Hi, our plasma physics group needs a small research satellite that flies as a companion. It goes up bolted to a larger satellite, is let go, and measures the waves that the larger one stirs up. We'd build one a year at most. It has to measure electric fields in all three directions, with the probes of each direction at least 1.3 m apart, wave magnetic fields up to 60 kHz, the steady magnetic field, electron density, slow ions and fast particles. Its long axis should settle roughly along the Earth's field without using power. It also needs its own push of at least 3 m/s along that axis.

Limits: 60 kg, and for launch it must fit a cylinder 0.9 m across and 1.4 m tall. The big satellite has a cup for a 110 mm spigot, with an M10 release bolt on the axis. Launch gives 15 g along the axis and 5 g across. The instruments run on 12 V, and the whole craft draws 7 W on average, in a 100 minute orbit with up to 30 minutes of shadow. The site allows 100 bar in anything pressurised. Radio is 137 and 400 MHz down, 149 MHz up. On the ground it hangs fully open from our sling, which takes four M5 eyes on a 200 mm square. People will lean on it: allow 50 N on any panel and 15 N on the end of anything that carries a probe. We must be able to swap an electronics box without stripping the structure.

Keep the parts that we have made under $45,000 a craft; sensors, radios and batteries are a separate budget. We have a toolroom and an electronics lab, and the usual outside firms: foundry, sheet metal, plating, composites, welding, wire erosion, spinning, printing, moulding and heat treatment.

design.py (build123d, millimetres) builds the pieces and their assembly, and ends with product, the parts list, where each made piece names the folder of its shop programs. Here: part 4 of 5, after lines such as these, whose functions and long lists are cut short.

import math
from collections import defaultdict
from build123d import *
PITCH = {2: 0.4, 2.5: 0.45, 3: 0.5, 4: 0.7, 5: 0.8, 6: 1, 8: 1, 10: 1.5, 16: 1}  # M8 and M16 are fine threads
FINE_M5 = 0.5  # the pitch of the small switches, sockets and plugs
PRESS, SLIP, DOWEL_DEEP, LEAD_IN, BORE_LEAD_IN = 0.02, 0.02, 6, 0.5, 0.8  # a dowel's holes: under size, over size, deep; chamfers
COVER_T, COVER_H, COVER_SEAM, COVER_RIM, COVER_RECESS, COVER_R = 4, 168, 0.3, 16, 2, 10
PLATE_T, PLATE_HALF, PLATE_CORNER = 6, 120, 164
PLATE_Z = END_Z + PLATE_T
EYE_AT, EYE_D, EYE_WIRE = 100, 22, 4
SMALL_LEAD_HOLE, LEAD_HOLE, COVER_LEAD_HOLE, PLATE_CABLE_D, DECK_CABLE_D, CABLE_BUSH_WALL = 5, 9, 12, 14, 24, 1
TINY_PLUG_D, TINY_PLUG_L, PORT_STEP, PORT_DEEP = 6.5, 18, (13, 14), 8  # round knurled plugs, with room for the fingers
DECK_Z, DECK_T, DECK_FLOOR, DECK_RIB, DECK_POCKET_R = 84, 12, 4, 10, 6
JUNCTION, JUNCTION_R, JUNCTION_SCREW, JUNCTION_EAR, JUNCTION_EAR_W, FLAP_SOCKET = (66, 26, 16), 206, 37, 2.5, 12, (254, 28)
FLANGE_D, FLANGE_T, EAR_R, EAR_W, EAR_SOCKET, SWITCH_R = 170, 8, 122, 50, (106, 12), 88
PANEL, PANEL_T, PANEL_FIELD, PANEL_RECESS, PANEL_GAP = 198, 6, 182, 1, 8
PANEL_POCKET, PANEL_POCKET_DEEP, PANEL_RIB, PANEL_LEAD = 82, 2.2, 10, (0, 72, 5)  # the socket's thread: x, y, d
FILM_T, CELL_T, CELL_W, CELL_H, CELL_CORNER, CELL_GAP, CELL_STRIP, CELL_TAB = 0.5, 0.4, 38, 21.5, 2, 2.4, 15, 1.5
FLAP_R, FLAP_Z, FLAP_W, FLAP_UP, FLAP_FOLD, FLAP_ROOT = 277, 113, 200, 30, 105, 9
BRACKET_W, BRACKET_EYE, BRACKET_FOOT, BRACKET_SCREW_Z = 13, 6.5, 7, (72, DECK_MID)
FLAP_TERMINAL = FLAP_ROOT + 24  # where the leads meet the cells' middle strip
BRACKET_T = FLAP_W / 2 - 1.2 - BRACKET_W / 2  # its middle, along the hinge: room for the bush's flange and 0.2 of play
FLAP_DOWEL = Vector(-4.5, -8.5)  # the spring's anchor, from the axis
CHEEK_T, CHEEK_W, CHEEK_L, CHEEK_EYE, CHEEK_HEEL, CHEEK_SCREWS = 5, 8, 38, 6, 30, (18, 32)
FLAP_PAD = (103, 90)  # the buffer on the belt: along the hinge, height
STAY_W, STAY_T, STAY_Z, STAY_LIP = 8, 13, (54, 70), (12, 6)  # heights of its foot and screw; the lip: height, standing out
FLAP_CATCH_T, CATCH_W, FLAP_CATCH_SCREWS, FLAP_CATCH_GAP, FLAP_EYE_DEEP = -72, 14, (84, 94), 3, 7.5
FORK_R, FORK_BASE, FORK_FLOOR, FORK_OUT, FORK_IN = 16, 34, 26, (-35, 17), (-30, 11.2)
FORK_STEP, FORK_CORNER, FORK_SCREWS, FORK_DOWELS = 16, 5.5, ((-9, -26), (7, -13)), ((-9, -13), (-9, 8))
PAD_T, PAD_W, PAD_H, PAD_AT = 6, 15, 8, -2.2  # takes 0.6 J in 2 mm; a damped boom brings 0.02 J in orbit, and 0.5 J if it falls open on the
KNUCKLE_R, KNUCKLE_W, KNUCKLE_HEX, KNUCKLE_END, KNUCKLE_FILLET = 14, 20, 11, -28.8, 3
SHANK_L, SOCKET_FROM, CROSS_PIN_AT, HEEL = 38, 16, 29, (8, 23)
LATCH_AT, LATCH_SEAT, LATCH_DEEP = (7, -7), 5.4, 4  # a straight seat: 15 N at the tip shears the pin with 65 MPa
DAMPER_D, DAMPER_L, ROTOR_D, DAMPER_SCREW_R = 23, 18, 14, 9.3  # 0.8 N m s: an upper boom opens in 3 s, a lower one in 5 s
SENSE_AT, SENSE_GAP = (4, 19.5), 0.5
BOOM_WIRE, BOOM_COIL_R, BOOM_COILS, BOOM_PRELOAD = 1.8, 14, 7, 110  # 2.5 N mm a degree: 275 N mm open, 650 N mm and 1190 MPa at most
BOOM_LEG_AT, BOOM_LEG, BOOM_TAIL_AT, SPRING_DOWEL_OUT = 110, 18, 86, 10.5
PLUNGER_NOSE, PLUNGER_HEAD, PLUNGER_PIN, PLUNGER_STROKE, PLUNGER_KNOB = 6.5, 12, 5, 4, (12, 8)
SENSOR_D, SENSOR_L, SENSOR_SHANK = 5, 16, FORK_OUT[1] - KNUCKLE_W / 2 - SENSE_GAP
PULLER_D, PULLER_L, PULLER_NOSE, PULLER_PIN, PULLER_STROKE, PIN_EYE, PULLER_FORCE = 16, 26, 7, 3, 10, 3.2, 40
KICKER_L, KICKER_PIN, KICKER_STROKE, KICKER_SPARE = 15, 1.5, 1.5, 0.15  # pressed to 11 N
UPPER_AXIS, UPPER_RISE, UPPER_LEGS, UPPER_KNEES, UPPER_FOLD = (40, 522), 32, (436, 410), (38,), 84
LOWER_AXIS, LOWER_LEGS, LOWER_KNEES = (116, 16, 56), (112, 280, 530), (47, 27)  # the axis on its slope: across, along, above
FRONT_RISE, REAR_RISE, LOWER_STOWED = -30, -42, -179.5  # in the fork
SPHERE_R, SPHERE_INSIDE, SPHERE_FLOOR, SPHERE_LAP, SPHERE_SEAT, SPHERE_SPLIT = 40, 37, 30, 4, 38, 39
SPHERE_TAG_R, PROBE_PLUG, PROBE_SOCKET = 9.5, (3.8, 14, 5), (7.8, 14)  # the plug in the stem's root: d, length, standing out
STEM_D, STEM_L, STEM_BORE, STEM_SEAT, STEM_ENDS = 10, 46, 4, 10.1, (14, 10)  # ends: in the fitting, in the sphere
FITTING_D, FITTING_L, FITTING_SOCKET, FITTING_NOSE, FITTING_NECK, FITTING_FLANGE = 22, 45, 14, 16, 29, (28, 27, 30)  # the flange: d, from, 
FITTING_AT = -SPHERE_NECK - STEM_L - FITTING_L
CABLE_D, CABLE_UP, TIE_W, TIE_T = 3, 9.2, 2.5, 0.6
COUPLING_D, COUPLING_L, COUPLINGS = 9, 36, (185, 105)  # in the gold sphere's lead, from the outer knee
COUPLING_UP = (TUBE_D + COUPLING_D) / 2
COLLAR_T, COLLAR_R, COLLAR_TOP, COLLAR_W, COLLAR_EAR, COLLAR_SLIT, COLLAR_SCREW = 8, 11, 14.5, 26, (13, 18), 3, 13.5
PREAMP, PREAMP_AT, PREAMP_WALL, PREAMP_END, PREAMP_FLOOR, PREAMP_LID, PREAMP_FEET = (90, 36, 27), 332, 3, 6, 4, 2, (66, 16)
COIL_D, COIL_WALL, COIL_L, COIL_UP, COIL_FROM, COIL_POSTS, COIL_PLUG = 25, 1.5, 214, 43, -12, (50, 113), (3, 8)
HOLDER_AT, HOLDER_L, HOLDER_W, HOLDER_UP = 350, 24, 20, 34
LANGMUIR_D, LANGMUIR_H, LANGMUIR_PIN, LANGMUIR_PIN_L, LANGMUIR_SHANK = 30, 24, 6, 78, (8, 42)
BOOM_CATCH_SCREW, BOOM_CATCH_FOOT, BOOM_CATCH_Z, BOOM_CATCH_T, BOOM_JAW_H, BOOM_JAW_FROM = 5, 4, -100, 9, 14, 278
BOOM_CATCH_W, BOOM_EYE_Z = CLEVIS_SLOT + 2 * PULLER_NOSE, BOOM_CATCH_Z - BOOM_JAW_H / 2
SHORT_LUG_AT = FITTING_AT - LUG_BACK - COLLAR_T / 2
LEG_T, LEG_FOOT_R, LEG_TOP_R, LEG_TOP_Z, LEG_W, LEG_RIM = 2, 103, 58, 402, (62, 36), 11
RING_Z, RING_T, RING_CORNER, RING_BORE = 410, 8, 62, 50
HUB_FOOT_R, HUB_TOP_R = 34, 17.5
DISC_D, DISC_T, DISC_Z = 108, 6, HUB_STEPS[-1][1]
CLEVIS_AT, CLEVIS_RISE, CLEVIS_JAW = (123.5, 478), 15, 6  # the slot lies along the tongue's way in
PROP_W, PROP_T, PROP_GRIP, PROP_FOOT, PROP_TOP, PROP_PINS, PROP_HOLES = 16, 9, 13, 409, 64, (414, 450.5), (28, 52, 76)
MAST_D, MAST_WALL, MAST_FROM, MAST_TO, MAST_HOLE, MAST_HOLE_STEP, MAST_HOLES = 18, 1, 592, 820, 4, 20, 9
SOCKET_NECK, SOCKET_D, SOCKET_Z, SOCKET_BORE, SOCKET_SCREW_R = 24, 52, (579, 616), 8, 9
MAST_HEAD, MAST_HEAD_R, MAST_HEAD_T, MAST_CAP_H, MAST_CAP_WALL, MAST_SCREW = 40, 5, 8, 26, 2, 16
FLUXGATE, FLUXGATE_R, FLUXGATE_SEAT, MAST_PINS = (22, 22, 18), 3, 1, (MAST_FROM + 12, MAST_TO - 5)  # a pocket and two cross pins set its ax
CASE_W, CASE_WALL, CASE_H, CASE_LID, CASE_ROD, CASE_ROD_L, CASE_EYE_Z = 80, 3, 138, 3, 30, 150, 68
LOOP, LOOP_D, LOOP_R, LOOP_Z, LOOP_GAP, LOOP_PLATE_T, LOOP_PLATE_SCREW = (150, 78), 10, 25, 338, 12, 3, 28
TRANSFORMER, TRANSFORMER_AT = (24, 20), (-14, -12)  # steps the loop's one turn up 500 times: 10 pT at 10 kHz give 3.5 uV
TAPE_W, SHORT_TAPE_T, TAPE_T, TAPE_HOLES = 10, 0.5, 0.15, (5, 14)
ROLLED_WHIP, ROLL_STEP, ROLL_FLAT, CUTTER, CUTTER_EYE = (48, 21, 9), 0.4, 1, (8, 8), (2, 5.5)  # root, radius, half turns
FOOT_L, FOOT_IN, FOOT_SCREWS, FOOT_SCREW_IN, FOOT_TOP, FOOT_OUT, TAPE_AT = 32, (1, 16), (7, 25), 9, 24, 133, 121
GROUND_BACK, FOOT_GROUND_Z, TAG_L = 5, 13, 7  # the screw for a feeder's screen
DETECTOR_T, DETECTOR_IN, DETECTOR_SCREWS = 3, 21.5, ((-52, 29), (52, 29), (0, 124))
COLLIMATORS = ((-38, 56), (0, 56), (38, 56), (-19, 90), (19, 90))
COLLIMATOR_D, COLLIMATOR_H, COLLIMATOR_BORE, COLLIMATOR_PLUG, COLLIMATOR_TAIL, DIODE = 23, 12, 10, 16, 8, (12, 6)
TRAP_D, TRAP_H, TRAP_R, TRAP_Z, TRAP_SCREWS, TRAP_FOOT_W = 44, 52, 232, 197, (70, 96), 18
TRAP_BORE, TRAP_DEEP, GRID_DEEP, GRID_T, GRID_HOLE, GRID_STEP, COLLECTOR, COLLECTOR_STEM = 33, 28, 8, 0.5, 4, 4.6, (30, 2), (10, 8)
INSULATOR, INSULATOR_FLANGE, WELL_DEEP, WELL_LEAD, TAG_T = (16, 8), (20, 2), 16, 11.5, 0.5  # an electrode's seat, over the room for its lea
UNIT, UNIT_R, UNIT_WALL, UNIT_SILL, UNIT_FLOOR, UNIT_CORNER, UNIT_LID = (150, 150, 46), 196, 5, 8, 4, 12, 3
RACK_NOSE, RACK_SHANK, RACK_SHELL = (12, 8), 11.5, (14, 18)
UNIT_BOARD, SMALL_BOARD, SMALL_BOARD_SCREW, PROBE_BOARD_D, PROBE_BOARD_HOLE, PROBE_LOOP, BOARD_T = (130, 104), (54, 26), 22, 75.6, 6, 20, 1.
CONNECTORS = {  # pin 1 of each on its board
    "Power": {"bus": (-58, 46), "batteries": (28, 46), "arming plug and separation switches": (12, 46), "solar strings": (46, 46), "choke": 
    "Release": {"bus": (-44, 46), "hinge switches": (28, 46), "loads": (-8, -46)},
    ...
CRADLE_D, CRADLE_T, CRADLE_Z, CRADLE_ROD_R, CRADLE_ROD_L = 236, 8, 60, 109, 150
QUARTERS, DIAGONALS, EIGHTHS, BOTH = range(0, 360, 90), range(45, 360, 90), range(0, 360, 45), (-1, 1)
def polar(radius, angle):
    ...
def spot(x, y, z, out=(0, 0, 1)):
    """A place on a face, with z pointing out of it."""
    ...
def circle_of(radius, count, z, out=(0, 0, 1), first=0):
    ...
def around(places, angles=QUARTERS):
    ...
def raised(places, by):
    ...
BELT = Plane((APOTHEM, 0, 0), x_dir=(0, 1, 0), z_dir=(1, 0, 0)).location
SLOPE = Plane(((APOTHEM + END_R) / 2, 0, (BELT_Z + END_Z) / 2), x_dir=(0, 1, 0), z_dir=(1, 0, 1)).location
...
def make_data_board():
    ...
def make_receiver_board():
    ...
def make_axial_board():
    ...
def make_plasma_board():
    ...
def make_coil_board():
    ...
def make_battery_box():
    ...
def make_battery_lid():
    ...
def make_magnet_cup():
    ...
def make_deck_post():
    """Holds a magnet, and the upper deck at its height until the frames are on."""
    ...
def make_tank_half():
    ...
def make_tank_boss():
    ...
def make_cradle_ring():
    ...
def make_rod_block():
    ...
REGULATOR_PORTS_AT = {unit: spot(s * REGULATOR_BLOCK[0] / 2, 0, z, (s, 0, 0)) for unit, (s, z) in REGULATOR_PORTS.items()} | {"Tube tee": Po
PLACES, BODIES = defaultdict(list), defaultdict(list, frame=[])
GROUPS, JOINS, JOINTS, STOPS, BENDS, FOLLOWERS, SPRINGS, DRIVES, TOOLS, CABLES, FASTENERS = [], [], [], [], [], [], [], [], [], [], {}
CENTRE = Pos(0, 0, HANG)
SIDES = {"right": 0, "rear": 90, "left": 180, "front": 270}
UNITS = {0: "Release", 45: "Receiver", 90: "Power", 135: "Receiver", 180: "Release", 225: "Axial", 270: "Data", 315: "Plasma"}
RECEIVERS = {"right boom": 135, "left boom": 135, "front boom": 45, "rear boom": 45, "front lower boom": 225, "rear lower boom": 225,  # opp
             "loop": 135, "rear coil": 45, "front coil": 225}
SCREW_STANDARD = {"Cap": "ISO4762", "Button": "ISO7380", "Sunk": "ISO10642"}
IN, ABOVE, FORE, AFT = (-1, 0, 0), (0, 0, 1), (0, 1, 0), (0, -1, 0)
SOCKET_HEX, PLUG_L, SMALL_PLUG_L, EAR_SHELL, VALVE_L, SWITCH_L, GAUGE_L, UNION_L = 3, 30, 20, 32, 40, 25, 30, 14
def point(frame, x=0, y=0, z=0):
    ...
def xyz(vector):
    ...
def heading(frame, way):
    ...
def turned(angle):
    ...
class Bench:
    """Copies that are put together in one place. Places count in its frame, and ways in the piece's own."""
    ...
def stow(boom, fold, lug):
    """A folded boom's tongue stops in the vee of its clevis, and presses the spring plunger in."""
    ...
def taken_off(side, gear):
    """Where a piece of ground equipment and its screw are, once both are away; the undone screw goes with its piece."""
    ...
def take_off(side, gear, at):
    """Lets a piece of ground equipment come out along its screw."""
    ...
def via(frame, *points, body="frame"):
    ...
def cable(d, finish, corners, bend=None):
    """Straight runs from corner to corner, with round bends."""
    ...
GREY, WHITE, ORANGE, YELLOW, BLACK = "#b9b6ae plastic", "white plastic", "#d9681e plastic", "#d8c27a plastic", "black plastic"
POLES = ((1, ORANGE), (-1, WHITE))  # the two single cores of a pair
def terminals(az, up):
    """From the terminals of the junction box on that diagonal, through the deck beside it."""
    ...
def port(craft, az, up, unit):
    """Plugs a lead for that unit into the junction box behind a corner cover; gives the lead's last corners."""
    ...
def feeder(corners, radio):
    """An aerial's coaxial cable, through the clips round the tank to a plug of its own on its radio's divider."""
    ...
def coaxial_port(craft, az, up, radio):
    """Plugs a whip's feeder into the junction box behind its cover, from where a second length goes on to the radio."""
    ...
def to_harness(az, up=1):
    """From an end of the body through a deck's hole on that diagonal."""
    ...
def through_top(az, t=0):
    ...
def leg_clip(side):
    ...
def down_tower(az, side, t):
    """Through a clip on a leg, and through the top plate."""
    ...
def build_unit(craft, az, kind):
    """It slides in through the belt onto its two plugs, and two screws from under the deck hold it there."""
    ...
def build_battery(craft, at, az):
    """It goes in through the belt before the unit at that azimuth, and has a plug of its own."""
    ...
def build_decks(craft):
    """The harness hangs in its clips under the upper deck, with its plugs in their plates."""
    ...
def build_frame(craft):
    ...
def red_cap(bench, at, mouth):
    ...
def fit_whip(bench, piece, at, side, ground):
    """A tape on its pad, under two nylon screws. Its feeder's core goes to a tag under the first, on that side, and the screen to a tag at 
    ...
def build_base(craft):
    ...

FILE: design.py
def build_tower(craft):
    top = craft.aside(Pos(0, 0, PLATE_Z))
    top.line(top.put("Top plate"), PLATE_CABLE_D, TOP_CABLES)
    top.put("Spacer 3", *[TOWER_BOARD_AT * p for p in SMALL_BOARD_SCREWS])
    top.put("Coil board", TOWER_BOARD_AT * Pos(0, 0, 3))
    top.screw("Button", 3, 10, [TOWER_BOARD_AT * p for p in raised(SMALL_BOARD_SCREWS, 3 + BOARD_T)])
    top.put("Loop transformer", Pos(*TRANSFORMER_AT), travel=10)
    top.put("Rod M4x150", *raised(CASE_RODS, CASE_ROD_L - PLATE_T + 0.5))
    case = top.aside()
    tube = case.put("Tower case")
    red_cap(case, CASE_EYE, tube)
    case.line(tube, LEAD_HOLE, [LOOP_AT * LOOP_LEAD])
    case.put("Loop plate", LOOP_AT)
    case.screw("Button", 3, 6, [LOOP_AT * p for p in raised(LOOP_PLATE_SCREWS, LOOP_PLATE_T)])
    case.put("Loop aerial", LOOP_AT * Pos(0, 0, LOOP_PLATE_T + LOOP_D / 2))
    case.screw("Button", 3, 8, [LOOP_AT * p * FLIP for p in LOOP_SCREWS])
    top.fit(case, travel=150)
    top.line(top.put("Tower lid", Pos(0, 0, CASE_H)), LEAD_HOLE, [Pos(0, 0, CASE_H + CASE_LID)])
    top.put("Nut M4", *raised(CASE_RODS, CASE_H + CASE_LID), travel=10)
    top.put("Eye bolt", *[at * turned(45) for at in circle_of(EYE_AT * math.sqrt(2), 4, 0, first=45)], travel=12)
    craft.fit(top)
    craft.screw("Button", 4, 12, around(raised(PLATE_SCREWS, PLATE_T)))
    output, stepped_up = (via(top.frame * TOWER_BOARD_AT, (*at, 3 + BOARD_T), (*at, 28)) for at in CONNECTORS["Coil"].values())
    for s in BOTH:
        primary, secondary = (via(top.frame * Pos(*TRANSFORMER_AT), *[(3 * s, y, TRANSFORMER[1] + more) for more in (0, 14)]) for y in (-5, 5))
        end = via(top.frame * LOOP_AT, (s * (LOOP_GAP / 2 + 2), -(LOOP[1] + LOOP_D) / 2, LOOP_PLATE_T + LOOP_D / 2))
        cable(1.5, BLACK, primary + via(top.frame * LOOP_AT * LOOP_LEAD, (s, 0, -15), (s, 0, 10)) + end)
        cable(1, YELLOW, secondary + stepped_up[::-1])
    exit_ = (CASE_ROD / 2, -CASE_ROD / 2)
    inboard = via(top.frame, (*exit_, 22), (*exit_, -18)) + through_top(315, 8)[1:]
    cable(2, GREY, output + inboard + port(craft, 315, 1, RECEIVERS["loop"]))
    for side, az in SIDES.items():
        catch = turned(az) * Pos(0, FLAP_CATCH_T, 0)
        SNUBBERS[az] = craft.put("Snubber", catch * FOLDED_FLAP * Pos(-2.5, 0, FLAP_SEAT) * Rot(0, 180, 0), travel=20, glue=craft.put("Flap catch", catch))
        craft.screw("Button", 3, 10, [catch * Pos(r, 0, PLATE_Z + 4) for r in FLAP_CATCH_SCREWS])
        craft.puller(catch * FLAP_PULLER, f"{side} flap pin")
        cable(2, WHITE, via(CENTRE * catch * FLAP_PULLER, (0, 0, -PULLER_L), (0, 0, -PULLER_L - 14)) + through_top(az - 45, -4) + port(craft, az - 45, 1, "Release"))
    at = Pos(0, 0, PLATE_Z) * WHIP_PAD_AT
    feeder(fit_whip(craft, "Short whip", at, -1, at * GROUND_AT[-1]) + through_top(45), "UHF transmitter")

    hub = craft.aside()
    hub.dowel(hub.put("Hub column"), around([ARM_DOWEL_AT], DIAGONALS))
    for az in DIAGONALS:
        build_arm(craft, hub, az)
    hub.screw("Cap", 3, 16, around(ARM_FLANGE_HOLES, DIAGONALS))
    ring = hub.put("Tower ring", way=BELOW)
    hub.screw("Cap", 4, 16, circle_of(HUB_FOOT_R, 4, RING_Z, BELOW, 45))
    hub.dowel(ring, around(raised(PROP_SPOTS[:1], -LEG_T)))
    hub.line(hub.put("Hub disc"), LEAD_HOLE, [Pos(0, 0, DISC_Z) * FLIP])
    hub.screw("Sunk", 4, 12, circle_of(HUB_TOP_R, 4, DISC_Z + DISC_T, first=45))
    build_mast(hub)
    for az in QUARTERS:
        leg = hub.put("Tower leg", turned(az) * LEG_AT, way=heading(LEG_AT.inverse(), OUT))
        hub.put("Leg clip", *[turned(az) * leg_clip(s) for s in BOTH], travel=10, glue=leg)
    hub.screw("Button", 3, 8, around(TAB_SCREWS))
    craft.fit(hub, travel=160)
    craft.screw("Button", 4, 14, around(raised(LEG_SCREWS, PLATE_T + LEG_T)))
    cable(3, GREY, via(CENTRE, (0, 0, MAST_TO - FLUXGATE_SEAT), (0, 0, PLATE_Z + 60)) + inboard + port(craft, 315, 1, "Data"))  # the fluxgate's, down the mast


def from_clevis(craft, az, length):
    """The way of a lead from what hangs under a tower arm."""
    under = via(CENTRE * turned(az) * CLEVIS, *[(0, 0, CLEVIS_UNDER - length - more) for more in (0, 14)]) + via(CENTRE * turned(az), (96, 8, RING_Z + 8))
    return under + down_tower(az + 45, -1, 32) + port(craft, az, 1, "Release")


def build_arm(craft, hub, az):
    """An arm whose boom isn't fitted brings its spare lines out to a socket, under a blanking plug."""
    arm, clevis = hub.put("Tower arm", turned(az)), turned(az) * CLEVIS
    top, under = clevis * Pos(0, 0, CLEVIS_TOP), clevis * Pos(0, 0, CLEVIS_UNDER)
    if az + 45 in LOWER_BOOMS:
        hub.put("Pin seat", top, travel=8)
        hub.hold_down(f"{LOWER_BOOMS[az + 45][0]} lower boom", arm, turned(az) * ARM_KICKER, under)
        cable(2, WHITE, from_clevis(craft, az, PULLER_L))
    else:
        hub.plug("M8", [top, under * FLIP])
        cable(2, WHITE, via(CENTRE * clevis, (0, 0, CLEVIS_TOP - 6), (0, 0, CLEVIS_UNDER + 6)))
        cable(2, WHITE, from_clevis(craft, az, SOCKET_HEX + SMALL_PLUG_L))


def build_mast(hub):
    mast = hub.aside()
    socket = mast.put("Mast socket", SOCKET_AT)
    mast.dowel(socket, [SOCKET_AT * p for p in SOCKET_DOWELS])
    tube = mast.put("Mast", Pos(0, 0, MAST_FROM), glue=socket)
    mast.put("Dowel 3x20", mast_pin(MAST_PINS[0], SOCKET_D / 2 - 20), press=socket)
    head = mast.put("Mast head", Pos(0, 0, MAST_TO - MAST_HEAD_T), glue=tube)
    mast.dowel(head, [mast_pin(MAST_PINS[1], MAST_HEAD / 2 - DOWEL_DEEP)])
    mast.put("Fluxgate", Pos(0, 0, MAST_TO - FLUXGATE_SEAT), glue=head)
    mast.put("Mast cap", Pos(0, 0, MAST_TO))
    mast.screw("Cap", 2, 12, [Pos(0, 0, MAST_TO - MAST_HEAD_T) * p for p in MAST_SCREWS])
    hub.fit(mast, travel=12)
    hub.screw("Cap", 3, 12, [SOCKET_AT * p for p in raised(SOCKET_SCREWS, DISC_T)])  # up the hub's bore


def lay_cells(bench, tray, at):
    film = bench.put("Cell insulator", at, travel=5, glue=tray)
    bench.put("Cell string", at * Pos(0, 0, FILM_T), travel=5, glue=film)

def build_panel(craft, face, gap, inboard):
    """A pair from an upper junction box hangs out of the frame's window, and plugs onto the panel's back."""
    panel = craft.aside(face * Pos(0, 0, gap))
    tray = panel.put("Panel tray")
    if gap:
        panel.put("Spacer 8", *raised(PANEL_SCREWS, -gap), way=BELOW, travel=10, glue=tray)
    x, y = PANEL_LEAD[:2]
    panel.plug("M5", [spot(x, y, 0, BELOW)])
    lay_cells(panel, tray, Pos(0, 0, PANEL_T - PANEL_RECESS))
    craft.fit(panel, travel=30)
    craft.screw("Sunk", 3, 20 if gap else 10, [face * p for p in raised(PANEL_SCREWS, gap + PANEL_T)])
    tail = -SOCKET_HEX - TINY_PLUG_L
    for s, finish in POLES:
        cable(1, finish, via(panel.frame, (x + 0.6 * s, y, PANEL_T - PANEL_RECESS + FILM_T), (x + 0.6 * s, y, 4)))
        cable(1, finish, via(panel.frame, (x + 0.6 * s, y, tail), (x + 0.6 * s, y, tail - 14)) + inboard)


def build_slopes(craft):
    for side, az in SIDES.items():
        at = turned(az)
        build_panel(craft, at * SLOPE, 0, to_harness(az + 45)[:1] + terminals(az + 45, 1)[1::-1])
        build_panel(craft, at * FLIP * SLOPE, PANEL_GAP, to_harness(az + 45, -1) + terminals(az + 45, 1)[::-1])
        catch, puller = craft.put("Boom catch", at, way=OUT), at * BOOM_CLEVIS * Pos(0, 0, -BOOM_CATCH_W / 2)
        craft.screw("Button", 3, 16, [at * FLIP * p for p in raised(BOOM_CATCH_SCREWS, BOOM_CATCH_FOOT)])
        craft.hold_down(f"{side} boom", catch, at * CATCH_KICKER, puller)
        under_panel = via(CENTRE * at * FLIP * SLOPE, (-54, -103, 4), (-54, -55, 4), (-54, -45, -25))
        cable(2, WHITE, via(CENTRE * puller, (0, 0, -PULLER_L), (0, 0, -PULLER_L - 18)) + under_panel + port(craft, az + 45, -1, "Release"))
        for s in BOTH:
            bracket = craft.aside(at * Pos(0, s * BRACKET_T, 0))
            lug = bracket.put("Flap bracket")
            bracket.put("Bush", on_axis(s * BRACKET_W / 2, FLAP_R, FLAP_Z, s), travel=8, press=lug)
            if s > 0:
                bracket.put("Dowel 3x20", on_axis(BRACKET_W / 2 - 20, FLAP_R + FLAP_DOWEL.X, FLAP_Z + FLAP_DOWEL.Y), way=BELOW, press=lug)
            craft.fit(bracket, OUT)
            for screw, length in zip(raised(BRACKET_SCREWS[s], BRACKET_FOOT), (10, 16)):
                craft.screw("Sunk", 3, length, [at * screw])
            wall = f"Belt frame-{(az + 45 * s) % 360 // 90 + 1}"
            FLAP_STOPS[az] = craft.put("Stop pad", at * BELT * Pos(s * FLAP_PAD[0], FLAP_PAD[1], 0) * turned(90), travel=10, glue=wall)


def build_belt(craft):
    for az in EIGHTHS:
        build_panel(craft, turned(az) * BELT, PANEL_GAP, via(CENTRE * turned(az), (UNIT_R - 6, 0, PANEL_LEAD[1])) + terminals(az + 45 * (az in QUARTERS), 1)[::-1])


def build_flap(craft, side, az):
    name, hinge = f"{side} flap", craft.aside(turned(az) * Pos(FLAP_R, 0, FLAP_Z))
    hinge.steps = craft.steps
    edge = FLAP_W / 2 + CHEEK_T
    hinge.spring("Flap spring", Pos(0, BRACKET_T - BRACKET_W / 2 - 2, 0) * Rot(90, 0, 0) * turned(FLAP_SPRING_FROM), FLAP_SPRING, "frame", name, tuple(polar(1, 30 - FLAP_SPRING_FROM)))
    flap = hinge.aside(Rot(0, -FLAP_UP, 0), name)
    middle = Pos(FLAP_ROOT + PANEL / 2, 0, 0)
    tray = flap.put("Flap tray", middle)
    for face in (Pos(), FLIP):
        lay_cells(flap, tray, middle * face * Pos(0, 0, PANEL_T / 2 - PANEL_RECESS) * turned(90))
    for s in BOTH:
        cheek = flap.put("Flap cheek", Pos(0, s * (edge - CHEEK_T / 2) + CHEEK_T / 2, 0) * Rot(90, 0, 0), way=(0, 0, -s))
        flap.screw("Button", 2.5, 10, [on_axis(s * edge, x, 0, s) for x in CHEEK_SCREWS])
    hinge.fit(flap, OUT)
    hinge.pin("Flap pin", on_axis(0) * turned(-90), FLAP_GRIP, name)
    take_off(side, "stay", turned(az) * STAY_SCREW)
    hinge.hinge(name, FLAP_FOLD, taken_off(side, "stay"), AFT)
    STOPS.extend([{"joint": name, "at": 0, "between": [cheek, FLAP_STOPS[az]]}, {"joint": name, "at": FLAP_FOLD, "between": [tray, SNUBBERS[az]]}])
    BENDS.append([SNUBBERS[az], tray])
    (r, t), plug = FLAP_SOCKET, DECK_Z - SOCKET_HEX
    craft.reach("Plug M5", turned(az) * spot(r, t, plug, BELOW), 12, az, 60)
    for s, finish in POLES:  # the two faces' strings in parallel, and their pair past the hinge
        over_edge = ((FLAP_TERMINAL, PANEL_T / 2), (FLAP_TERMINAL - 6, PANEL_T / 2 + 1.5), (FLAP_ROOT - 3.5, PANEL_T / 2 + 1.5))
        cable(1, finish, via(flap.frame, *[(x, 4 * s, k * z) for k in BOTH for x, z in over_edge[::-k]], body=name))
        cable(1, finish, via(flap.frame, (FLAP_TERMINAL, s, -PANEL_T / 2), (FLAP_ROOT + 4, s, -PANEL_T / 2 - 3), body=name) + via(hinge.frame, (2, 14 + s, -9), (-8, t + s, -9), (-8, t + s, -62))
              + via(CENTRE * turned(az), (r, t + s, FLAP_Z - 62), (r, t + s, plug - TINY_PLUG_L)))
        cable(1, finish, via(CENTRE * turned(az), (r, t + 0.6 * s, DECK_Z + 4), (r, t + 0.6 * s, 103), (210, 80, 103 + s)) + terminals(az + 45, 1)[1::-1])


def build_probe(probe, sphere):
    """Stem, plug and sphere, about the sphere's centre; the board's input goes to a screwed tag before board and cap close over it."""
    root, (d, length, out) = FITTING_AT + FITTING_L - STEM_ENDS[0], PROBE_PLUG
    stem = probe.put("Probe stem", Pos(0, 0, FITTING_AT + FITTING_L))
    probe.put("Probe plug", Pos(0, 0, root - out), way=BELOW, travel=length, glue=stem)
    base = probe.put(f"{sphere} base", travel=12, glue=stem)
    probe.put("Solder tag", SPHERE_TAG, travel=SPHERE_R)
    probe.screw("Button", 3, 5, raised([SPHERE_TAG], TAG_T))
    probe.put("Probe board", Pos(0, 0, -BOARD_T), travel=10, glue=base)
    (_, y), pad = CONNECTORS["Probe"].values()
    cable(1, YELLOW, via(probe.frame, (*pad, -BOARD_T), (*pad, -10), body=probe.body) + via(probe.frame * SPHERE_TAG, (TAG_L - 1, 0, 7), (TAG_L - 1, 0, TAG_T), body=probe.body))
    cable(CABLE_D, GREY, via(probe.frame, (0, 0, root - out + length), (0, 0, PROBE_LOOP), (0, y, PROBE_LOOP), (0, y, 0), body=probe.body))  # through the board, and over to its pads
    TOOLS.append({"on": probe.put(f"{sphere} cap", glue=base), "at": xyz(probe.frame.position), "payload_kg": 0})


def fit_coupling(arm, tube, at, run):
    """Ties a lead's coupling onto the boom, and ends that run on it; gives the first corners of the next."""
    coupling = arm.put("Lead coupling", at * Pos(0, 0, COUPLING_UP) * ACROSS, way=FORE)
    arm.steps.append({"put": [arm.tie("Wide cable tie", at * Pos(-TIE_W / 2, 0, 0) * ACROSS, tube, coupling)], "in_place": "tied"})
    inner, outer = (via(arm.frame * at, *[(s * (COUPLING_L / 2 + x), 0, z) for x, z in ((0, COUPLING_UP), (6, COUPLING_UP), (18, CABLE_UP))], body=arm.body) for s in BOTH)
    cable(CABLE_D, GREY, run + outer[::-1])
    return inner


def build_boom(root, name, kind, rise, legs, knees, sphere="Sphere", gear=None):
    """A hinge with its boom and probe, on the bench root, whose frame is the fork's. Gives the boom's bench, its lead's corners from the tip, and its lug."""
    upper = kind == "Upper"
    pad = root.put("Stop pad", Pos(-PAD_T, PAD_AT, (FORK_STEP + FORK_FLOOR) / 2) * ACROSS, glue=root.put("Fork"))
    arm = root.aside(Rot(0, -rise, 0), name)
    tube = arm.put("Upper boom" if upper else "Lower boom")
    *bends, tip = stations(legs, knees)
    if gear:
        gear(arm, tube, bends)
    end = tip * Pos(0, 0, FITTING_AT)
    collar = tip * Pos(0, 0, SHORT_LUG_AT) * turned(180) if upper else tip * STOWED_TIP.inverse() * LONG_LUG_AT
    lug = arm.put("Short lug" if upper else "Long lug", collar, way=heading(collar.inverse() * tip, ABOVE), travel=40, clamp=tube)
    arm.screw("Cap", 3, 12, [collar * CLAMP_SCREW])
    fitting = arm.put("Tip fitting", end, glue=tube)
    arm.line(fitting, LEAD_HOLE, [end * PORT_AT])
    arm.put("Probe socket", end * Pos(0, 0, FITTING_L - STEM_ENDS[0]), glue=fitting)
    probe = arm.aside(tip)
    build_probe(probe, sphere)
    arm.fit(probe, travel=STEM_ENDS[0] + PROBE_PLUG[2] + 2)
    arm.put("Set screw", end * STEM_SCREW, travel=8)
    run = via(arm.frame * end, (-PROBE_SOCKET[0] / 2, 0, FITTING_PORT), (-FITTING_D - 4, 0, FITTING_PORT), (-FITTING_D, 0, -8), (-CABLE_UP, 0, -45), body=name)
    couplings = COUPLINGS if sphere == "Gold sphere" else ()
    for x in couplings:
        run = fit_coupling(arm, tube, bends[-1] * Pos(x, 0, 0), run)
    joint = root.aside(body=name)
    knuckle_ = joint.put(f"{kind} knuckle")
    joint.put("Bush", on_axis(KNUCKLE_W / 2), on_axis(KNUCKLE_END, side=-1), travel=8, press=knuckle_)
    joint.put("Dowel 3x20", on_axis(7 - KNUCKLE_W / 2, SPRING_DOWEL.X, SPRING_DOWEL.Y, -1), travel=10, press=knuckle_)
    damper = [joint.place("Damper case", DAMPER_AT, "frame"), joint.place("Damper rotor", DAMPER_AT)]
    joint.steps.append({"put": damper, "from": heading(joint.frame, AFT), "travel": DAMPER_L + 2})
    joint.spring("Boom spring", Pos(0, -KNUCKLE_W / 2 - BOOM_WIRE / 2 - 0.3, 0) * Rot(90, 0, 0) * turned(BOOM_LEG_AT), BOOM_SPRING, name, "frame", ABOVE)
    arm.fit(joint, tuple(-polar(1, rise).rotate(Axis.X, 90)), SHANK_L)
    JOINS.append([tube, knuckle_, "glue"])
    arm.put("Dowel 3x20", on_axis(-KNUCKLE_W / 2, CROSS_PIN_AT), travel=22, press=knuckle_)
    root.fit(arm, heading(Rot(0, rise, 0), OUT))
    root.pin("Hinge pin", on_axis(sum(FORK_OUT) / 2) * turned(-90), FORK_GRIP)
    root.screw("Cap", 2, 10, DAMPER_HOLES)
    _, pin = root.unit("Plunger", on_axis(FORK_OUT[1], *LATCH_AT, -1), f"{name} detent", -PLUNGER_STROKE, 12)
    FOLLOWERS.append({"joint": f"{name} detent", "between": [pin, knuckle_], "toward": -1})
    root.put("Proximity switch", on_axis(FORK_OUT[1], *SENSE_AT), travel=10)
    STOPS.append({"joint": name, "at": 0, "between": [knuckle_, pad]})

    for frame, knee in zip(bends[:0:-1], knees[::-1]):
        run += via(arm.frame * frame, (-CABLE_UP * math.tan(math.radians(knee / 2)), 0, CABLE_UP), body=name)
    busy = BUSY if gear else ((), (), [x + s * COUPLING_L / 2 for x in couplings for s in BOTH])
    for frame, leg, taken in zip(bends, (*legs[:-1], legs[-1] + FITTING_AT - 20), busy):
        TIES.extend((arm, frame * Pos(x, 0, 0) * ACROSS, tube) for x in range(TIE_FROM, int(leg) - 35, TIE_STEP) if all(abs(x - other) > 20 for other in taken))
    return arm, run + via(arm.frame, (SHANK_L + 30, 0, CABLE_UP), body=name), lug


def build_coil(arm, tube, bends):
    """A search coil over the outer leg, and its preamplifier on the inner one."""
    def clamp(piece, at, way, travel, nut=False):
        collar = arm.put(piece, at * ACROSS, way=way, travel=travel, clamp=tube)
        arm.screw("Cap", 3, 16 if nut else 12, [at * ACROSS * CLAMP_SCREW])
        if nut:
            arm.put("Nut M3", at * ACROSS * CLAMP_SCREW * Pos(0, 0, -COLLAR_EAR[0]) * FLIP, travel=5)
        return collar

    for x in (PREAMP_AT + PREAMP_FEET[0] / 2, PREAMP_AT - PREAMP_FEET[0] / 2):
        clamp("Box collar", Pos(x, 0, 0), BELOW, x)
    box = arm.aside(Pos(PREAMP_AT, 0, COLLAR_TOP))
    box.steps = arm.steps
    box.put("Preamp case")
    box.screw("Button", 3, 8, PREAMP_FLOOR_SCREWS)
    box.plug("M8", PREAMP_SOCKETS)
    box.put("Spacer 3", *raised(SMALL_BOARD_SCREWS, PREAMP_FLOOR))
    box.put("Coil board", Pos(0, 0, PREAMP_FLOOR + 3))
    box.screw("Button", 3, 8, raised(SMALL_BOARD_SCREWS, PREAMP_FLOOR + 3 + BOARD_T))
    box.put("Preamp lid", Pos(0, 0, PREAMP[2]))
    box.screw("Cap", 2, 6, raised(PREAMP_LID_SCREWS, PREAMP[2] + PREAMP_LID))
    off_the_tip = UPPER_LEGS[1] + FITTING_AT + 30
    post = lambda x: clamp("Coil post", bends[1] * Pos(x, 0, 0), ABOVE, off_the_tip - x, nut=True)
    posts = [post(COIL_POSTS[0])]
    arm.put("Coil saddle", bends[1] * Pos(COIL_POSTS[0] + COLLAR_T / 2, 0, 0) * ACROSS, travel=off_the_tip - COIL_POSTS[0], glue=tube)
    posts.append(post(COIL_POSTS[1]))
    coil = arm.aside(bends[1] * Pos(COIL_FROM, 0, COIL_UP) * Rot(0, 90, 0))
    case = coil.put("Coil sleeve")
    coil.put("Coil winding", Pos(0, 0, COIL_PLUG[1]), travel=COIL_L, glue=case)
    coil.put("Coil plug", FLIP, Pos(0, 0, COIL_L), travel=12, glue=case)
    arm.fit(coil, travel=COIL_POSTS[1] - COIL_FROM + 12)
    JOINS.extend([case, other, "glue"] for other in posts)
    reach, high = PREAMP[0] / 2 + SOCKET_HEX + SMALL_PLUG_L, PREAMP[2] / 2
    for s, at in zip(BOTH, CONNECTORS["Coil"].values()):
        cable(1, YELLOW, via(box.frame, (s * (PREAMP[0] / 2 - PREAMP_END), 0, high), (*at, high), (*at, PREAMP_FLOOR + 3 + BOARD_T), body=arm.body))
    for s in BOTH:
        cable(1.5, BLACK, via(coil.frame, (0, s, COIL_PLUG[1]), (0, s, -COIL_PLUG[0] - 10), body=arm.body) + via(box.frame, (reach + 10, s, high), (reach, s, high), body=arm.body))
    SECOND[arm.body] = via(box.frame, (-reach, 0, high), (-reach - 14, 0, high), body=arm.body) + via(arm.frame, (PREAMP_AT - reach - 50, 0, CABLE_UP + 3.5), (SHANK_L + 34, 0, CABLE_UP + 3.5), body=arm.body)


def fit_electrode(bench, housing, at, r, mouth, piece):
    """Bonds an electrode on its insulator into a housing's well; gives the first corners of its lead."""
    bench.line(housing, SMALL_LEAD_HOLE, [at * well_lead(r, mouth)])
    seat, tag = bench.aside(at * Pos(0, 0, mouth)), Pos(0, 0, -INSULATOR[1]) * Rot(0, 180, 0)
    JOINS.append([seat.put("Electrode insulator"), housing, "glue"])
    seat.put(piece, Pos(0, 0, INSULATOR_FLANGE[1]))
    seat.put("Solder tag", tag, travel=5)
    seat.screw("Cap", 3, 16, raised([tag], TAG_T))
    bench.fit(seat, travel=TRAP_H)
    return via(seat.frame, (-5, 0, -INSULATOR[1] - TAG_T), (-6, 0, -WELL_LEAD), (-r - 14, 0, -WELL_LEAD), body=bench.body)


def build_langmuir(arm, tube, bends):
    at = Pos(HOLDER_AT, 0, 0)
    arm.put("Probe holder", at, way=IN, travel=HOLDER_AT, glue=tube)
    start = fit_electrode(arm, arm.put("Langmuir body", at * HOLDER_TOP, travel=12), at * HOLDER_TOP, LANGMUIR_D / 2, LANGMUIR_H, "Langmuir pin")
    SECOND[arm.body] = start + via(arm.frame, (HOLDER_AT - 70, 0, CABLE_UP + 3.5), (SHANK_L + 34, 0, CABLE_UP + 3.5), body=arm.body)


def build_upper_boom(craft, side, az, gear):
    name, root = f"{side} boom", craft.aside(turned(az) * UPPER_FORK)
    arm, run, lug = build_boom(root, name, "Upper", UPPER_RISE, UPPER_LEGS, UPPER_KNEES, gear=gear)
    craft.fit(root, OUT)
    craft.dowel("Hub disc-1", [turned(az) * p for p in raised(DISC_FORK_DOWELS, -DISC_T)])
    craft.screw("Cap", 4, 14, [turned(az) * p for p in DISC_FORK_HOLES])
    take_off(side, "prop", turned(az) * PROP_SPOTS[1])
    root.hinge(name, UPPER_FOLD, taken_off(side, "prop") | taken_off(side, "stay") | {f"{side} flap": FLAP_FOLD, f"{name} detent": PLUNGER_STROKE})
    stow(name, UPPER_FOLD, lug)
    if gear is build_langmuir:  # round the holder
        run[-1:-1] = via(arm.frame, *[(HOLDER_AT + x, y, z) for x, y, z in ((45, 0, CABLE_UP), (28, -HOLDER_W / 2 - 3, CABLE_UP), (-28, -HOLDER_W / 2 - 3, CABLE_UP), (-45, 0, CABLE_UP))], body=name)
    second = [(2, SECOND[name], RECEIVERS.get(f"{side} coil", "Plasma"))] if gear else []
    for k, (d, along, unit) in enumerate([(CABLE_D, run, RECEIVERS[name]), *second]):
        loop = via(arm.frame, (SHANK_L + 14, -20 - 4 * k, 18), body=name) + via(root.frame, (34, -26 - 4 * k, 14), (26, -24 - 4 * k, -30))
        cable(d, GREY, along + loop + down_tower(az, -1, 24 + 4 * k) + port(craft, az - 45, 1, unit))
    x, z = SENSE_AT
    cable(2, WHITE, via(root.frame, (x, FORK_OUT[1] + SENSOR_L, z), (x, FORK_OUT[1] + SENSOR_L + 8, z), (22, 34, 0), (26, 24, -30)) + down_tower(az, 1, 24) + port(craft, az + 45, 1, "Release"))


def build_cover(craft, kind, half, az):
    """A corner cover with all that it carries; the cover lies beside the slope at that azimuth."""
    up = 1 if half is not FLIP else -1
    slope = craft.aside(turned(az) * half * SLOPE)
    cover = craft.aside(turned(az) * half * CORNER)
    slope.steps = cover.steps
    wall = cover.put(kind)
    if kind in ("Corner cover", "Trap cover"):
        cover.line(wall, COVER_LEAD_HOLE, raised([COVER_CABLE_AT], COVER_T - COVER_RECESS))
    hole = via(cover.frame * COVER_CABLE_AT, (0, 0, 22), (0, 0, -25))
    plug = lambda unit: port(craft, az + 45 * up, up, unit)
    normal = heading(SLOPE.inverse() * CORNER, ABOVE)
    if kind == "Detector cover":
        seats = [Pos(*p) for p in DETECTOR_SCREWS]
        plate, way_in = cover.aside(Pos(0, 0, -PANEL_GAP)), plug("Plasma")
        holder = plate.put("Detector plate")
        plate.put("Spacer 8", *seats, travel=10, glue=holder)
        for x, y in COLLIMATORS:
            plate.put("Detector diode", Pos(x, y, -COLLIMATOR_TAIL), way=BELOW, glue=plate.put("Collimator", Pos(x, y, 0), glue=holder))
            cable(1.5, WHITE, via(plate.frame, (x, y, -COLLIMATOR_TAIL), (x, y, -COLLIMATOR_TAIL - 14)) + way_in)
        cover.fit(plate, BELOW)
        cover.screw("Button", 3, 16, raised(seats, COVER_T - COVER_RECESS))
    if kind == "Trap cover":
        cover.put("Trap foot")
        cover.screw("Button", 4, 8, TRAP_HOLES)
        at = TRAP_AT * turned(90)
        can = cover.put("Ion trap", at)
        cable(2, WHITE, fit_electrode(cover, can, at, TRAP_D / 2, TRAP_H - TRAP_DEEP, "Trap collector") + hole + plug("Plasma"))
        cover.put("Trap grid", at * Pos(0, 0, TRAP_H - GRID_DEEP), glue=can)
        red_cap(cover, at * Pos(0, 0, TRAP_H), can)
    if up < 0 and az in LOWER_BOOMS:
        side, rise, sphere = LOWER_BOOMS[az]
        name, root = f"{side} lower boom", slope.aside(LOWER_FORK)
        arm, run, lug = build_boom(root, name, side.capitalize(), rise, LOWER_LEGS, LOWER_KNEES, sphere)
        wedge = root.aside(LOWER_FORK.inverse())
        wedge.dowel(wedge.put("Fork wedge"), WEDGE_DOWELS)
        root.fit(wedge, BELOW)
        root.screw("Sunk", 4, 12, within(LOWER_FORK, WEDGE_SCREWS))
        slope.fit(root, heading(LOWER_FORK.inverse(), normal))
        root.hinge(name, rise - LOWER_STOWED, {f"{name} detent": PLUNGER_STROKE})
        stow(name, rise - LOWER_STOWED, lug)
        cable(CABLE_D, GREY, run + via(arm.frame, (SHANK_L + 8, 18, 14), (SHANK_L, 44, 10), body=name) + via(root.frame, (0, 52, -14), (-6, 48, 14)) + hole + plug(RECEIVERS[name]))
        cable(2, WHITE, via(root.frame, (SENSE_AT[0], FORK_OUT[1] + SENSOR_L, SENSE_AT[1]), (SENSE_AT[0], FORK_OUT[1] + SENSOR_L + 12, SENSE_AT[1])) + hole + plug("Release"))
    else:
        slope.put("Whip foot", way=normal)
        slope.put("Cord cutter", CUTTER_SEAT, travel=10)
        piece = LONG_WHIPS.get((az, up), "Upper whip")
        screen = fit_whip(slope, piece, TAPE_SEATS[up < 0], up, FOOT_GROUND * turned(90 - 90 * up))
        under_panel = lambda y: via(slope.frame, (FOOT_OUT + 8, y, 5), (55, y, 5), (55, y, -25))
        radio = "VHF transmitter" if az in (SIDES["right"], SIDES["front"]) else "Command receiver"
        cable(1.5, BLACK, screen + (hole if up > 0 else under_panel(-12)) + coaxial_port(craft, az + 45 * up, up, radio))
        cable(2, WHITE, via(slope.frame * CUTTER_SEAT, (CUTTER[0] / 2, 0, 1.5), (24, 0, 1.5)) + (hole if up > 0 else under_panel(-15)) + plug("Release"))
        if piece == "Rolled whip":  # its cord, through the cutter's eye and over the coil's inner turn
            side, eye, over = TAPE_W / 2 + 1.5, CUTTER_EYE[1], CUTTER[1] + 2.5
            cable(1, YELLOW, via(slope.frame * CUTTER_SEAT, (1, 0, eye), (side, 0, eye), (side, 0, over), (-side, 0, over), (-side, 0, eye), (-1, 0, eye)))
    slope.screw("Sunk", 4, 12, FOOT_HOLES)
    craft.fit(cover)
    craft.screw("Sunk", 3, 8, [turned(az) * half * CORNER * p for p in raised(COVER_SCREWS, COVER_T)])


SNUBBERS, CLEVISES, FLAP_STOPS, SECOND, TIES, BRANCHES, PORTS = {}, {}, {}, {}, [], set(), defaultdict(int)
TIE_FROM, TIE_STEP, PROP_AWAY, PROP_UNDO = 75, 70, 900, 11 * 360
GROUND_GEAR = {"prop": 4, "stay": 3}  # each is held by one screw of that size
BUSY = ((PREAMP_AT - 50, PREAMP_AT - 20, PREAMP_AT + 15, HOLDER_AT + 20), (*COIL_POSTS, sum(COIL_POSTS) / 2))
LOWER_BOOMS = {SIDES["front"]: ("front", FRONT_RISE, "Gold sphere"), SIDES["rear"]: ("rear", REAR_RISE, "Sphere")}
LOWER_COVERS = {0: "Detector cover", 90: "Trap cover", 180: "Detector cover", 270: "Corner cover"}
LONG_WHIPS = {(SIDES["right"], 1): "Long whip", (SIDES["right"], -1): "Rolled whip", (SIDES["left"], -1): "Lower whip"}
BOOM_GEAR = {"right": build_langmuir, "rear": build_coil, "left": None, "front": build_coil}

def build():
    craft = Bench(CENTRE)
    build_decks(craft)
    build_frame(craft)
    for at, az in zip(BATTERIES, (SIDES["right"], SIDES["left"])):
        build_battery(craft, at, az)
    for az, kind in UNITS.items():
        build_unit(craft, az, kind)
    build_base(craft)
    build_tower(craft)
    build_slopes(craft)
    for side, az in SIDES.items():
        build_flap(craft, side, az)
    build_belt(craft)
    for side, az in SIDES.items():
        build_upper_boom(craft, side, az, BOOM_GEAR[side])
    for az in QUARTERS:  # last, over the junction boxes
        build_cover(craft, "Open cover" if az == SIDES["left"] else "Corner cover", Pos(), az)
        build_cover(craft, LOWER_COVERS[az], FLIP, az)
    craft.steps.append({"put": [arm.tie("Cable tie", at, tube) for arm, at, tube in TIES], "in_place": "tied"})
    for side, az in SIDES.items():
        craft.put("Boom prop", turned(az), way=OUT, body=f"{side} prop")
        craft.screw("Cap", 4, 20, [turned(az) * PROP_SPOTS[1] * Pos(0, 0, PROP_GRIP)], f"{side} prop screw")
        craft.put("Flap stay", turned(az), way=OUT, body=f"{side} stay")
        craft.screw("Cap", 3, 16, [turned(az) * STAY_SCREW * Pos(0, 0, STAY_T)], f"{side} stay screw")
    return GROUPS + craft.steps


# What each piece is made of

MILLED, SHEET_ALLOY, SOFT_ALLOY, LAMINATE, STAINLESS = "aluminium 6061-T6", "aluminium 5052-H32", "aluminium 6061-T4", "phenolic laminate", "stainless steel 304"
RED, GOLD = "#a3170f paint", "#d2a038 paint"
MADE = [
    (MILLED, "aluminium", "Lower deck, Upper deck, Top plate, Base plate, Drum flange, Load cylinder, Base drum, Ribbed spigot, Corner cover, Trap cover, Open cover, Detector cover, "
     "Panel tray, Flap tray, Flap bracket, Flap cheek, Flap catch, Tower ring, Hub column, Hub disc, Tower arm, Mast socket, Mast, Mast head, Tower case, Tower lid, "
     "Fork, Fork wedge, Upper knuckle, Front knuckle, Rear knuckle, Boom catch, Tip fitting, Short lug, Long lug, Box collar, Preamp case, Preamp lid, Probe holder, "
     "Langmuir body, Whip foot, Plug plate, Detector plate, Collimator, Trap foot, Ion trap, Unit case, Unit lid, Battery box, Battery lid, Magnet cup, Deck post, Pin seat, Trap collector"),
    (SHEET_ALLOY, "aluminium", "Belt frame, Slope frame, Tower leg"),
    (MILLED, "aluminium", "Upper boom, Lower boom"),
    (SOFT_ALLOY, "black paint", "Loop aerial"),
    (MILLED, RED, "Boom prop, Flap stay, Mast cap"),
    (MILLED, "black paint", "Sphere base, Sphere cap"),
    (MILLED, GOLD, "Gold sphere base, Gold sphere cap"),  # conductive gold paint, not plating: absorptance and emittance near 0.5 keep it under 30 C in the sun
    (STAINLESS, "stainless steel", "Flap pin, Hinge pin, Langmuir pin, Trap grid"),
    ("stainless spring steel 301", "stainless steel", "Flap spring, Boom spring, Upper whip, Long whip, Lower whip, Rolled whip, Short whip"),
    ("titanium grade 2", "titanium", "Tank half, Tank boss"),
    ("acetal (POM)", "white plastic", "Whip pad"),
    ("acetal (POM)", "#a3170f plastic", "Red cap"),
    (LAMINATE, "#6b4a2b plastic", "Cradle ring, Rod block"),
    (LAMINATE, "#c9c6bd plastic", "Probe stem, Loop plate, Electrode insulator"),  # all laminate is phenolic
    (LAMINATE, BLACK, "Coil post, Coil saddle, Coil sleeve, Coil plug"),
    ("PET", "#d8cfae plastic", "Cell insulator"),
    ("rubber", "black rubber", "Stop pad"),  # high-damping butyl, 80 Shore A
    ("silicone", "grey rubber", "Snubber"),
    ("FR4", "green plastic", "Power board, Release board, Data board, Receiver board, Axial board, Plasma board, Coil board, Probe board"),
]


def thread(male, d, start, end, pitch=None, at=Pos()):
    return {"male": male, "d": d, "pitch": pitch or PITCH[d], "from": xyz(point(at, z=start)), "to": xyz(point(at, z=end))}


PLANNED_THREADS = {
    "Top plate": [thread(False, 4, 0, -PLATE_T, at=at) for at in CASE_RODS],
    "Upper deck": [thread(False, 6, 0, -DECK_T, at=at) for at in circle_of(CRADLE_ROD_R, 4, 0)],
    "Pin seat": [thread(True, 8, -2, -CLEVIS_JAW)],
    "Tower arm": [thread(False, 8, CLEVIS_TOP, CLEVIS_UNDER, at=CLEVIS)],
    "Langmuir body": [thread(True, 6, -2, -9)],
    "Probe holder": [thread(False, 6, 0, -11, at=HOLDER_TOP)],
    "Ion trap": [thread(True, 6, -2, -9)],
    "Trap foot": [thread(False, 6, 0, -11, at=TRAP_AT)],
}


def bought(name, material, finish, grams, *threads):
    return {"bought": name, "material": material, "finish": finish, "grams": grams, **({"threads": list(threads)} if threads else {})}


def sockets(places):
    return [thread(False, 5, 0, -PORT_DEEP, FINE_M5, at) for at in places]


RADIO_THREADS = sockets([RADIO_PORT_AT]) + [thread(False, 3, 0, -7, at=ON_RADIO * at) for at in DIVIDER_SCREWS]

PLUNGER, PULLER = "index plunger M8 x 1 with knob, pin 5, stroke 4, stainless, spring 4 to 10 N", "pin puller, shape-memory linear actuator 12 V 1 A, 40 N, stroke 10, M8 x 1 nose, pin with MoS2 dry film"
KICK = "spring plunger M4 x 15, pin 1.5, stroke 1.5, stainless, spring 4 to 12 N"
DAMPER = "sealed rotary vane damper 23 x 18, hollow rotor, hexagon 11, 180 degrees, 0.8 N m s"
NON_MAGNETIC = {"material": "stainless steel 316", "finish": "stainless steel"}  # A4, for the fasteners that lie beside the fluxgate
BOUGHT = {
    "Clip": {"bought": "DIN6799 4"},
    "Dowel 3x20": {"bought": "ISO2338 3x20"},
    "Dowel 3x12": {"bought": "ISO2338 3x12"} | NON_MAGNETIC,
    "Cap screw M2x12": {"bought": "ISO4762 M2x12"} | NON_MAGNETIC,
    "Nut M4": {"bought": "ISO4032 M4"},
    "Nut M6": {"bought": "ISO4032 M6"},
    "Nut M3": {"bought": "ISO4032 M3"},
    "Clinch nut": {"bought": "CLINCH M4"},
    "Set screw": {"bought": "ISO4026 M3x6"},
    "O ring": {"bought": "ORING 33x1.5"},
    "Rod M4x150": {"bought": "ROD M4x150"},
    "Rod M6x150": {"bought": "ROD M6x150"},
    "Nylon screw": bought("nylon cap screw M3 x 12", "PA6", WHITE, 0.15, thread(True, 3, 0, -12)),
    "Spacer 3": bought("aluminium round spacer M3 x 3, plain, outside 6", "aluminium", "aluminium", 0.16),
    "Spacer 8": bought("aluminium round spacer M3 x 8, plain, outside 6", "aluminium", "aluminium", 0.44),
    "Bush": bought("flanged plain bush 5 x 7 x 5, flange 11, plastic", "filled pa6 with solid lubricant", "dark grey plastic", 0.22),
    "Plunger body": bought(PLUNGER, STAINLESS, "stainless steel", 5.3, thread(True, 8, 0, PLUNGER_NOSE)),
    "Plunger pin": bought(PLUNGER, "hardened steel", "hardened steel", 8.2),
    "Damper case": bought(DAMPER, "aluminium", "aluminium", 11, *[thread(False, 2, 0, 6, at=at) for at in DAMPER_SCREWS]),
    "Damper rotor": bought(DAMPER, STAINLESS, "stainless steel", 6),
    "Puller body": bought(PULLER, STAINLESS, "stainless steel", 30, thread(True, 8, 0, PULLER_NOSE)),
    "Puller pin": bought(PULLER, "hardened steel", "blackened steel", 1.1),
    "Kicker body": bought(KICK, STAINLESS, "stainless steel", 1.1, thread(True, 4, 0, -KICKER_L)),
    "Kicker pin": bought(KICK, "hardened steel", "hardened steel", 0.06),
    "Cord cutter": bought("thermal knife for a 1 mm cord, 12 V 4 W, M5", STAINLESS, "stainless steel", 3, thread(True, 5, 0, -6)),
    "Proximity switch": bought("inductive proximity switch M5 x 0.5, 10 to 30 V, PNP, range 1 on all metals", STAINLESS, "stainless steel", 3, thread(True, SENSOR_D, 0, -SENSOR_SHANK, FINE_M5)),
    "Separation switch": bought("sealed plunger switch M8 x 1, 28 V 7 A", STAINLESS, "stainless steel", 20, thread(True, 8, 0, -FLANGE_T)),
    "Jet valve": bought("solenoid valve with 1 N nozzle, 12 V 4 W, 8 bar, M8 x 1", STAINLESS, "stainless steel", 70, thread(True, 8, 0, -PLATE_T)),
    "Regulator": bought("pressure regulator with filter, 100 to 6 bar, M8 x 1 with its seal, two ports at 100 bar and two at 6", STAINLESS, "stainless steel", 220, thread(True, 8, 0, -8),
                        *[thread(False, 8, 0, -9, at=at) for at in REGULATOR_PORTS_AT.values()]),
    "Relief valve": bought("relief valve 7.5 bar, M8 x 1 with its seal", STAINLESS, "stainless steel", 18, thread(True, 8, 0, -8)),
    "Burst disc": bought("burst disc plug 130 bar, M8 x 1 with its seal", STAINLESS, "stainless steel", 8, thread(True, 8, 0, -8)),
    "Pressure sensor": bought("pressure sensor 160 bar, 12 V, output 0.5 to 4.5 V, M8 x 1 with its seal", STAINLESS, "stainless steel", 25, thread(True, 8, 0, -8)),
    "Fill valve": bought("fill valve 200 bar, M8 x 1", STAINLESS, "stainless steel", 40, thread(True, 8, 0, -PLATE_T)),
    "Tube union": bought("straight fitting 200 bar, M8 x 1 with its seal, for tube 3", STAINLESS, "stainless steel", 12, thread(True, 8, 0, -8)),
    "Tube tee": bought("tee fitting, M8 x 1 with its seal, for two tubes 3", STAINLESS, "stainless steel", 18, thread(True, 8, 0, -8)),
    "Tube gland": bought("clamping gland M8 x 1 for tube 3, with a PTFE collet", STAINLESS, "stainless steel", 6, thread(True, 8, 0, -8)),
    "Rack socket": bought("keyed rack socket M16, 19 poles, 3 A", "brass", "nickel", 14, thread(True, 16, 0, -8)),
    "Rack plug": bought("keyed rack plug M16 with a floating insert, 19 poles, 3 A", "brass", "nickel", 22, thread(True, 16, 0, -RACK_SHANK)),
    "Rack socket data": bought("keyed rack socket M16, 24 poles, 1 A", "brass", "nickel", 14, thread(True, 16, 0, -8)),
    "Rack plug data": bought("keyed rack plug M16 with a floating insert, 24 poles, 1 A", "brass", "nickel", 22, thread(True, 16, 0, -RACK_SHANK)),
    "Cable socket M16": bought("keyed round socket M16 with back shell, 19 poles, 3 A", "brass", "nickel", 26, thread(True, 16, 0, -8), thread(True, 16, SOCKET_HEX, SOCKET_HEX + 8)),
    "Plug M16": bought("keyed round plug M16, 19 poles, 3 A", "brass", "nickel", 28, thread(False, 16, 0, 8)),
    "Socket M8": bought("keyed round socket M8, 4 poles", "brass", "nickel", 4, thread(True, 8, 0, -6), thread(True, 8, SOCKET_HEX, SOCKET_HEX + 8)),
    "Plug M8": bought("keyed round plug M8, 4 poles", "brass", "nickel", 6, thread(False, 8, 0, 8)),
    "Socket M5": bought("keyed round socket M5 x 0.5, 8 poles, 1 A", "brass", "nickel", 2, thread(True, 5, 0, -4, FINE_M5), thread(True, 5, SOCKET_HEX, SOCKET_HEX + 8, FINE_M5)),
    "Plug M5": bought("keyed round plug M5 x 0.5, 8 poles, 1 A", "brass", "nickel", 2, thread(False, 5, 0, 8, FINE_M5)),
    "Lead plug M5": bought("keyed round plug M5 x 0.5 with outside thread, knurled 6.5, 8 poles, 1 A", "brass", "nickel", 2, thread(True, 5, 0, -6, FINE_M5)),
    "Coaxial plug": bought("coaxial plug M5 x 0.5, knurled 6.5, 50 ohm", "brass", "gold", 2, thread(True, 5, 0, -6, FINE_M5)),
    "Probe socket": bought("keyed push-in socket 7.8 with side entry, 4 poles", "brass", "nickel", 2.5),
    "Probe plug": bought("keyed push-in plug 3.8, 4 poles", "brass", "gold", 0.7),
    "Lead coupling": bought("in-line plug and socket 9 x 36, 4 poles", "brass", "nickel", 8),
    "Junction box": bought("junction box, nine keyed sockets and one coaxial M5 x 0.5, and a strip of solder terminals, 5 A", "PC", BLACK, 40, *sockets(JUNCTION_PORTS)),
    "VHF divider": bought("three-way Wilkinson divider 130 to 155 MHz, 50 ohm, 5 W", "aluminium", "aluminium", 50, *sockets(DIVIDER_PORTS["VHF divider"])),
    "UHF divider": bought("five-way Wilkinson divider 400 MHz, 50 ohm, 5 W", "aluminium", "aluminium", 50, *sockets(DIVIDER_PORTS["UHF divider"])),
    "Loop transformer": bought("screened input transformer 1 : 500, 100 Hz to 60 kHz, on a stud M4", "steel", "nickel", 45, thread(True, 4, 0, -PLATE_T)),
    "Harness clip": bought("harness clip 18 on a stand-off with a stud M4", "PA6", WHITE, 1.8, thread(True, 4, 0, -8)),
    "Leg clip": bought("cable clip 9 with a base for bonding", "PA6", WHITE, 0.3),
    "Solder tag": bought("solder tag M3", "brass", "nickel", 0.15),
    "Eye bolt": bought("eye bolt M5, eye 22", STAINLESS, "stainless steel", 11, thread(True, 5, 0, -8)),
    "Cable bush 5": bought("flanged cable bush for a 5 mm hole", "PA6", WHITE, 0.11),
    "Cable bush 9": bought("flanged cable bush for a 9 mm hole", "PA6", WHITE, 0.21),
    "Cable bush 12": bought("flanged cable bush for a 12 mm hole", "PA6", WHITE, 0.3),
    "Cable bush 14": bought("flanged cable bush for a 14 mm hole", "PA6", WHITE, 0.36),
    "Cable bush 24": bought("flanged cable bush for a 24 mm hole", "PA6", WHITE, 0.5),
    "Cable tie": bought("cable tie 2.5 x 100", "PA6", GREY, 0.1),
    "Wide cable tie": bought("cable tie 2.5 x 140", "PA6", GREY, 0.14),
    "Cell string": bought("silicon solar cell string, 36 cells with cover glass and blocking diode, 16 V 0.25 A", "glass", "#11142b plastic", 30),
    "Battery pack": bought("sealed NiCd battery, 10 cells KR 33/62, 12 V 4.5 Ah, with its 7 A fuse", "steel", "#c8b23c plastic", 1450),
    "Bar magnet": bought("AlNiCo 5 rod magnet 4.76 x 152.4", "steel", "blackened steel", 20),
    "Damping rod": bought("permalloy rod 4 x 150", "steel", "nickel", 16),
    "VHF transmitter": bought("telemetry transmitter 137 MHz, 12 V 5 W", "aluminium", "aluminium", 380, *RADIO_THREADS),
    "UHF transmitter": bought("telemetry transmitter 400 MHz with an analogue input to 60 kHz, 12 V 5 W", "aluminium", "aluminium", 380, *RADIO_THREADS),
    "Command receiver": bought("command receiver 149 MHz, 12 V 0.5 W", "aluminium", "aluminium", 340, *RADIO_THREADS),
    "Bus choke": bought("filter choke 10 mH 5 A", "copper", "copper", 520),
    "Fluxgate": bought("three-axis fluxgate with its drive, outputs 0 to 5 V, 12 V 0.3 W", "PC", BLACK, 25),
    "Coil winding": bought("search coil, 20000 turns on a permalloy core", "copper", "copper", 190),
    "Detector diode": bought("silicon particle detector with amplifier and 5 V pulse output, 12 V 1 mA, 12 mm can", STAINLESS, "blackened steel", 3),
}


def pieces():
    table = {name: {"folder": name.lower().replace(" ", "_"), "material": material, "finish": finish} for material, finish, names in MADE for name in names.split(", ")}
    for name, threads in PLANNED_THREADS.items():
        table[name]["threads"] = threads
    screws = {name: {"bought": f"{SCREW_STANDARD[head]} M{m}x{length}"} for name, (head, m, length) in FASTENERS.items()}
    return table | screws | BOUGHT


def show():
    flaps = {f"{side} flap": FLAP_FOLD for side in SIDES}
    booms = {joint["name"]: joint["range"][1] for joint in JOINTS if joint["name"].endswith("boom")}
    latches = {f"{name} detent": PLUNGER_STROKE for name in booms}
    boom_pins, flap_pins = ({f"{name} pin": PULLER_STROKE for name in links} for links in (booms, flaps))
    gear = [(side, piece) for side in SIDES for piece in GROUND_GEAR]
    screws = {f"{side} {piece} screw": PROP_UNDO for side, piece in gear}
    props = {joint: at for pair in gear for joint, at in taken_off(*pair).items()}
    back = lambda moves: dict.fromkeys(moves, 0)
    moves = [(screws, 0.2), (props, 0.3), (flaps | latches, 0.6), (booms, 1.2), (boom_pins | flap_pins, 0.5), (back(boom_pins), 0.5), (back(booms), 1.8), (back(latches | flap_pins), 0.5), (back(flaps), 0.5)]
    return [{"move": move, "seconds": seconds} for move, seconds in moves]


def copies(name, piece):
    return [at * piece for at in PLACES[name]]


if __name__ == "__main__":
    ORDER = build()
    assembly = Compound(children=[
        *copies("Lower deck", make_lower_deck()),  # Lower deck
        *copies("Load cylinder", make_load_cylinder()),  # Load cylinder
        *copies("Battery box", make_battery_box()),  # Battery box
        *copies("Battery lid", make_battery_lid()),  # Battery lid
        *copies("Magnet cup", make_magnet_cup()),  # Magnet cup
        *copies("Deck post", make_deck_post()),  # Deck post
        *copies("Unit case", make_unit_case()),  # Unit case
        *copies("Release board", make_release_board()),  # Release board
        *copies("Unit lid", make_unit_lid()),  # Unit lid
        *copies("Rod block", make_rod_block()),  # Rod block
        *copies("Receiver board", make_receiver_board()),  # Receiver board
        *copies("Axial board", make_axial_board()),  # Axial board
        *copies("Power board", make_power_board()),  # Power board
        *copies("Data board", make_data_board()),  # Data board
        *copies("Plasma board", make_plasma_board()),  # Plasma board
        *copies("Upper deck", make_upper_deck()),  # Upper deck
        *copies("Plug plate", make_plug_plate()),  # Plug plate
        *copies("Tank half", make_tank_half()),  # Tank half
        *copies("Tank boss", make_tank_boss()),  # Tank boss
        *copies("Cradle ring", make_cradle_ring()),  # Cradle ring
        *copies("Belt frame", make_belt_frame()),  # Belt frame
        *copies("Slope frame", make_slope_frame()),  # Slope frame
        *copies("Base plate", make_base_plate()),  # Base plate
        *copies("Base drum", make_base_drum()),  # Base drum
        *copies("Whip pad", make_whip_pad()),  # Whip pad
        *copies("Short whip", make_short_whip()),  # Short whip
        *copies("Drum flange", make_drum_flange()),  # Drum flange
        *copies("Ribbed spigot", make_ribbed_spigot()),  # Ribbed spigot
        *copies("Top plate", make_top_plate()),  # Top plate
        *copies("Coil board", make_coil_board()),  # Coil board
        *copies("Tower case", make_tower_case()),  # Tower case
        *copies("Red cap", make_red_cap()),  # Red cap
        *copies("Loop plate", make_loop_plate()),  # Loop plate
        *copies("Loop aerial", make_loop_aerial()),  # Loop aerial
        *copies("Tower lid", make_tower_lid()),  # Tower lid
        *copies("Flap catch", make_flap_catch()),  # Flap catch
        *copies("Snubber", make_snubber()),  # Snubber
        *copies("Hub column", make_hub_column()),  # Hub column
        *copies("Tower arm", make_tower_arm()),  # Tower arm
        *copies("Pin seat", make_pin_seat()),  # Pin seat
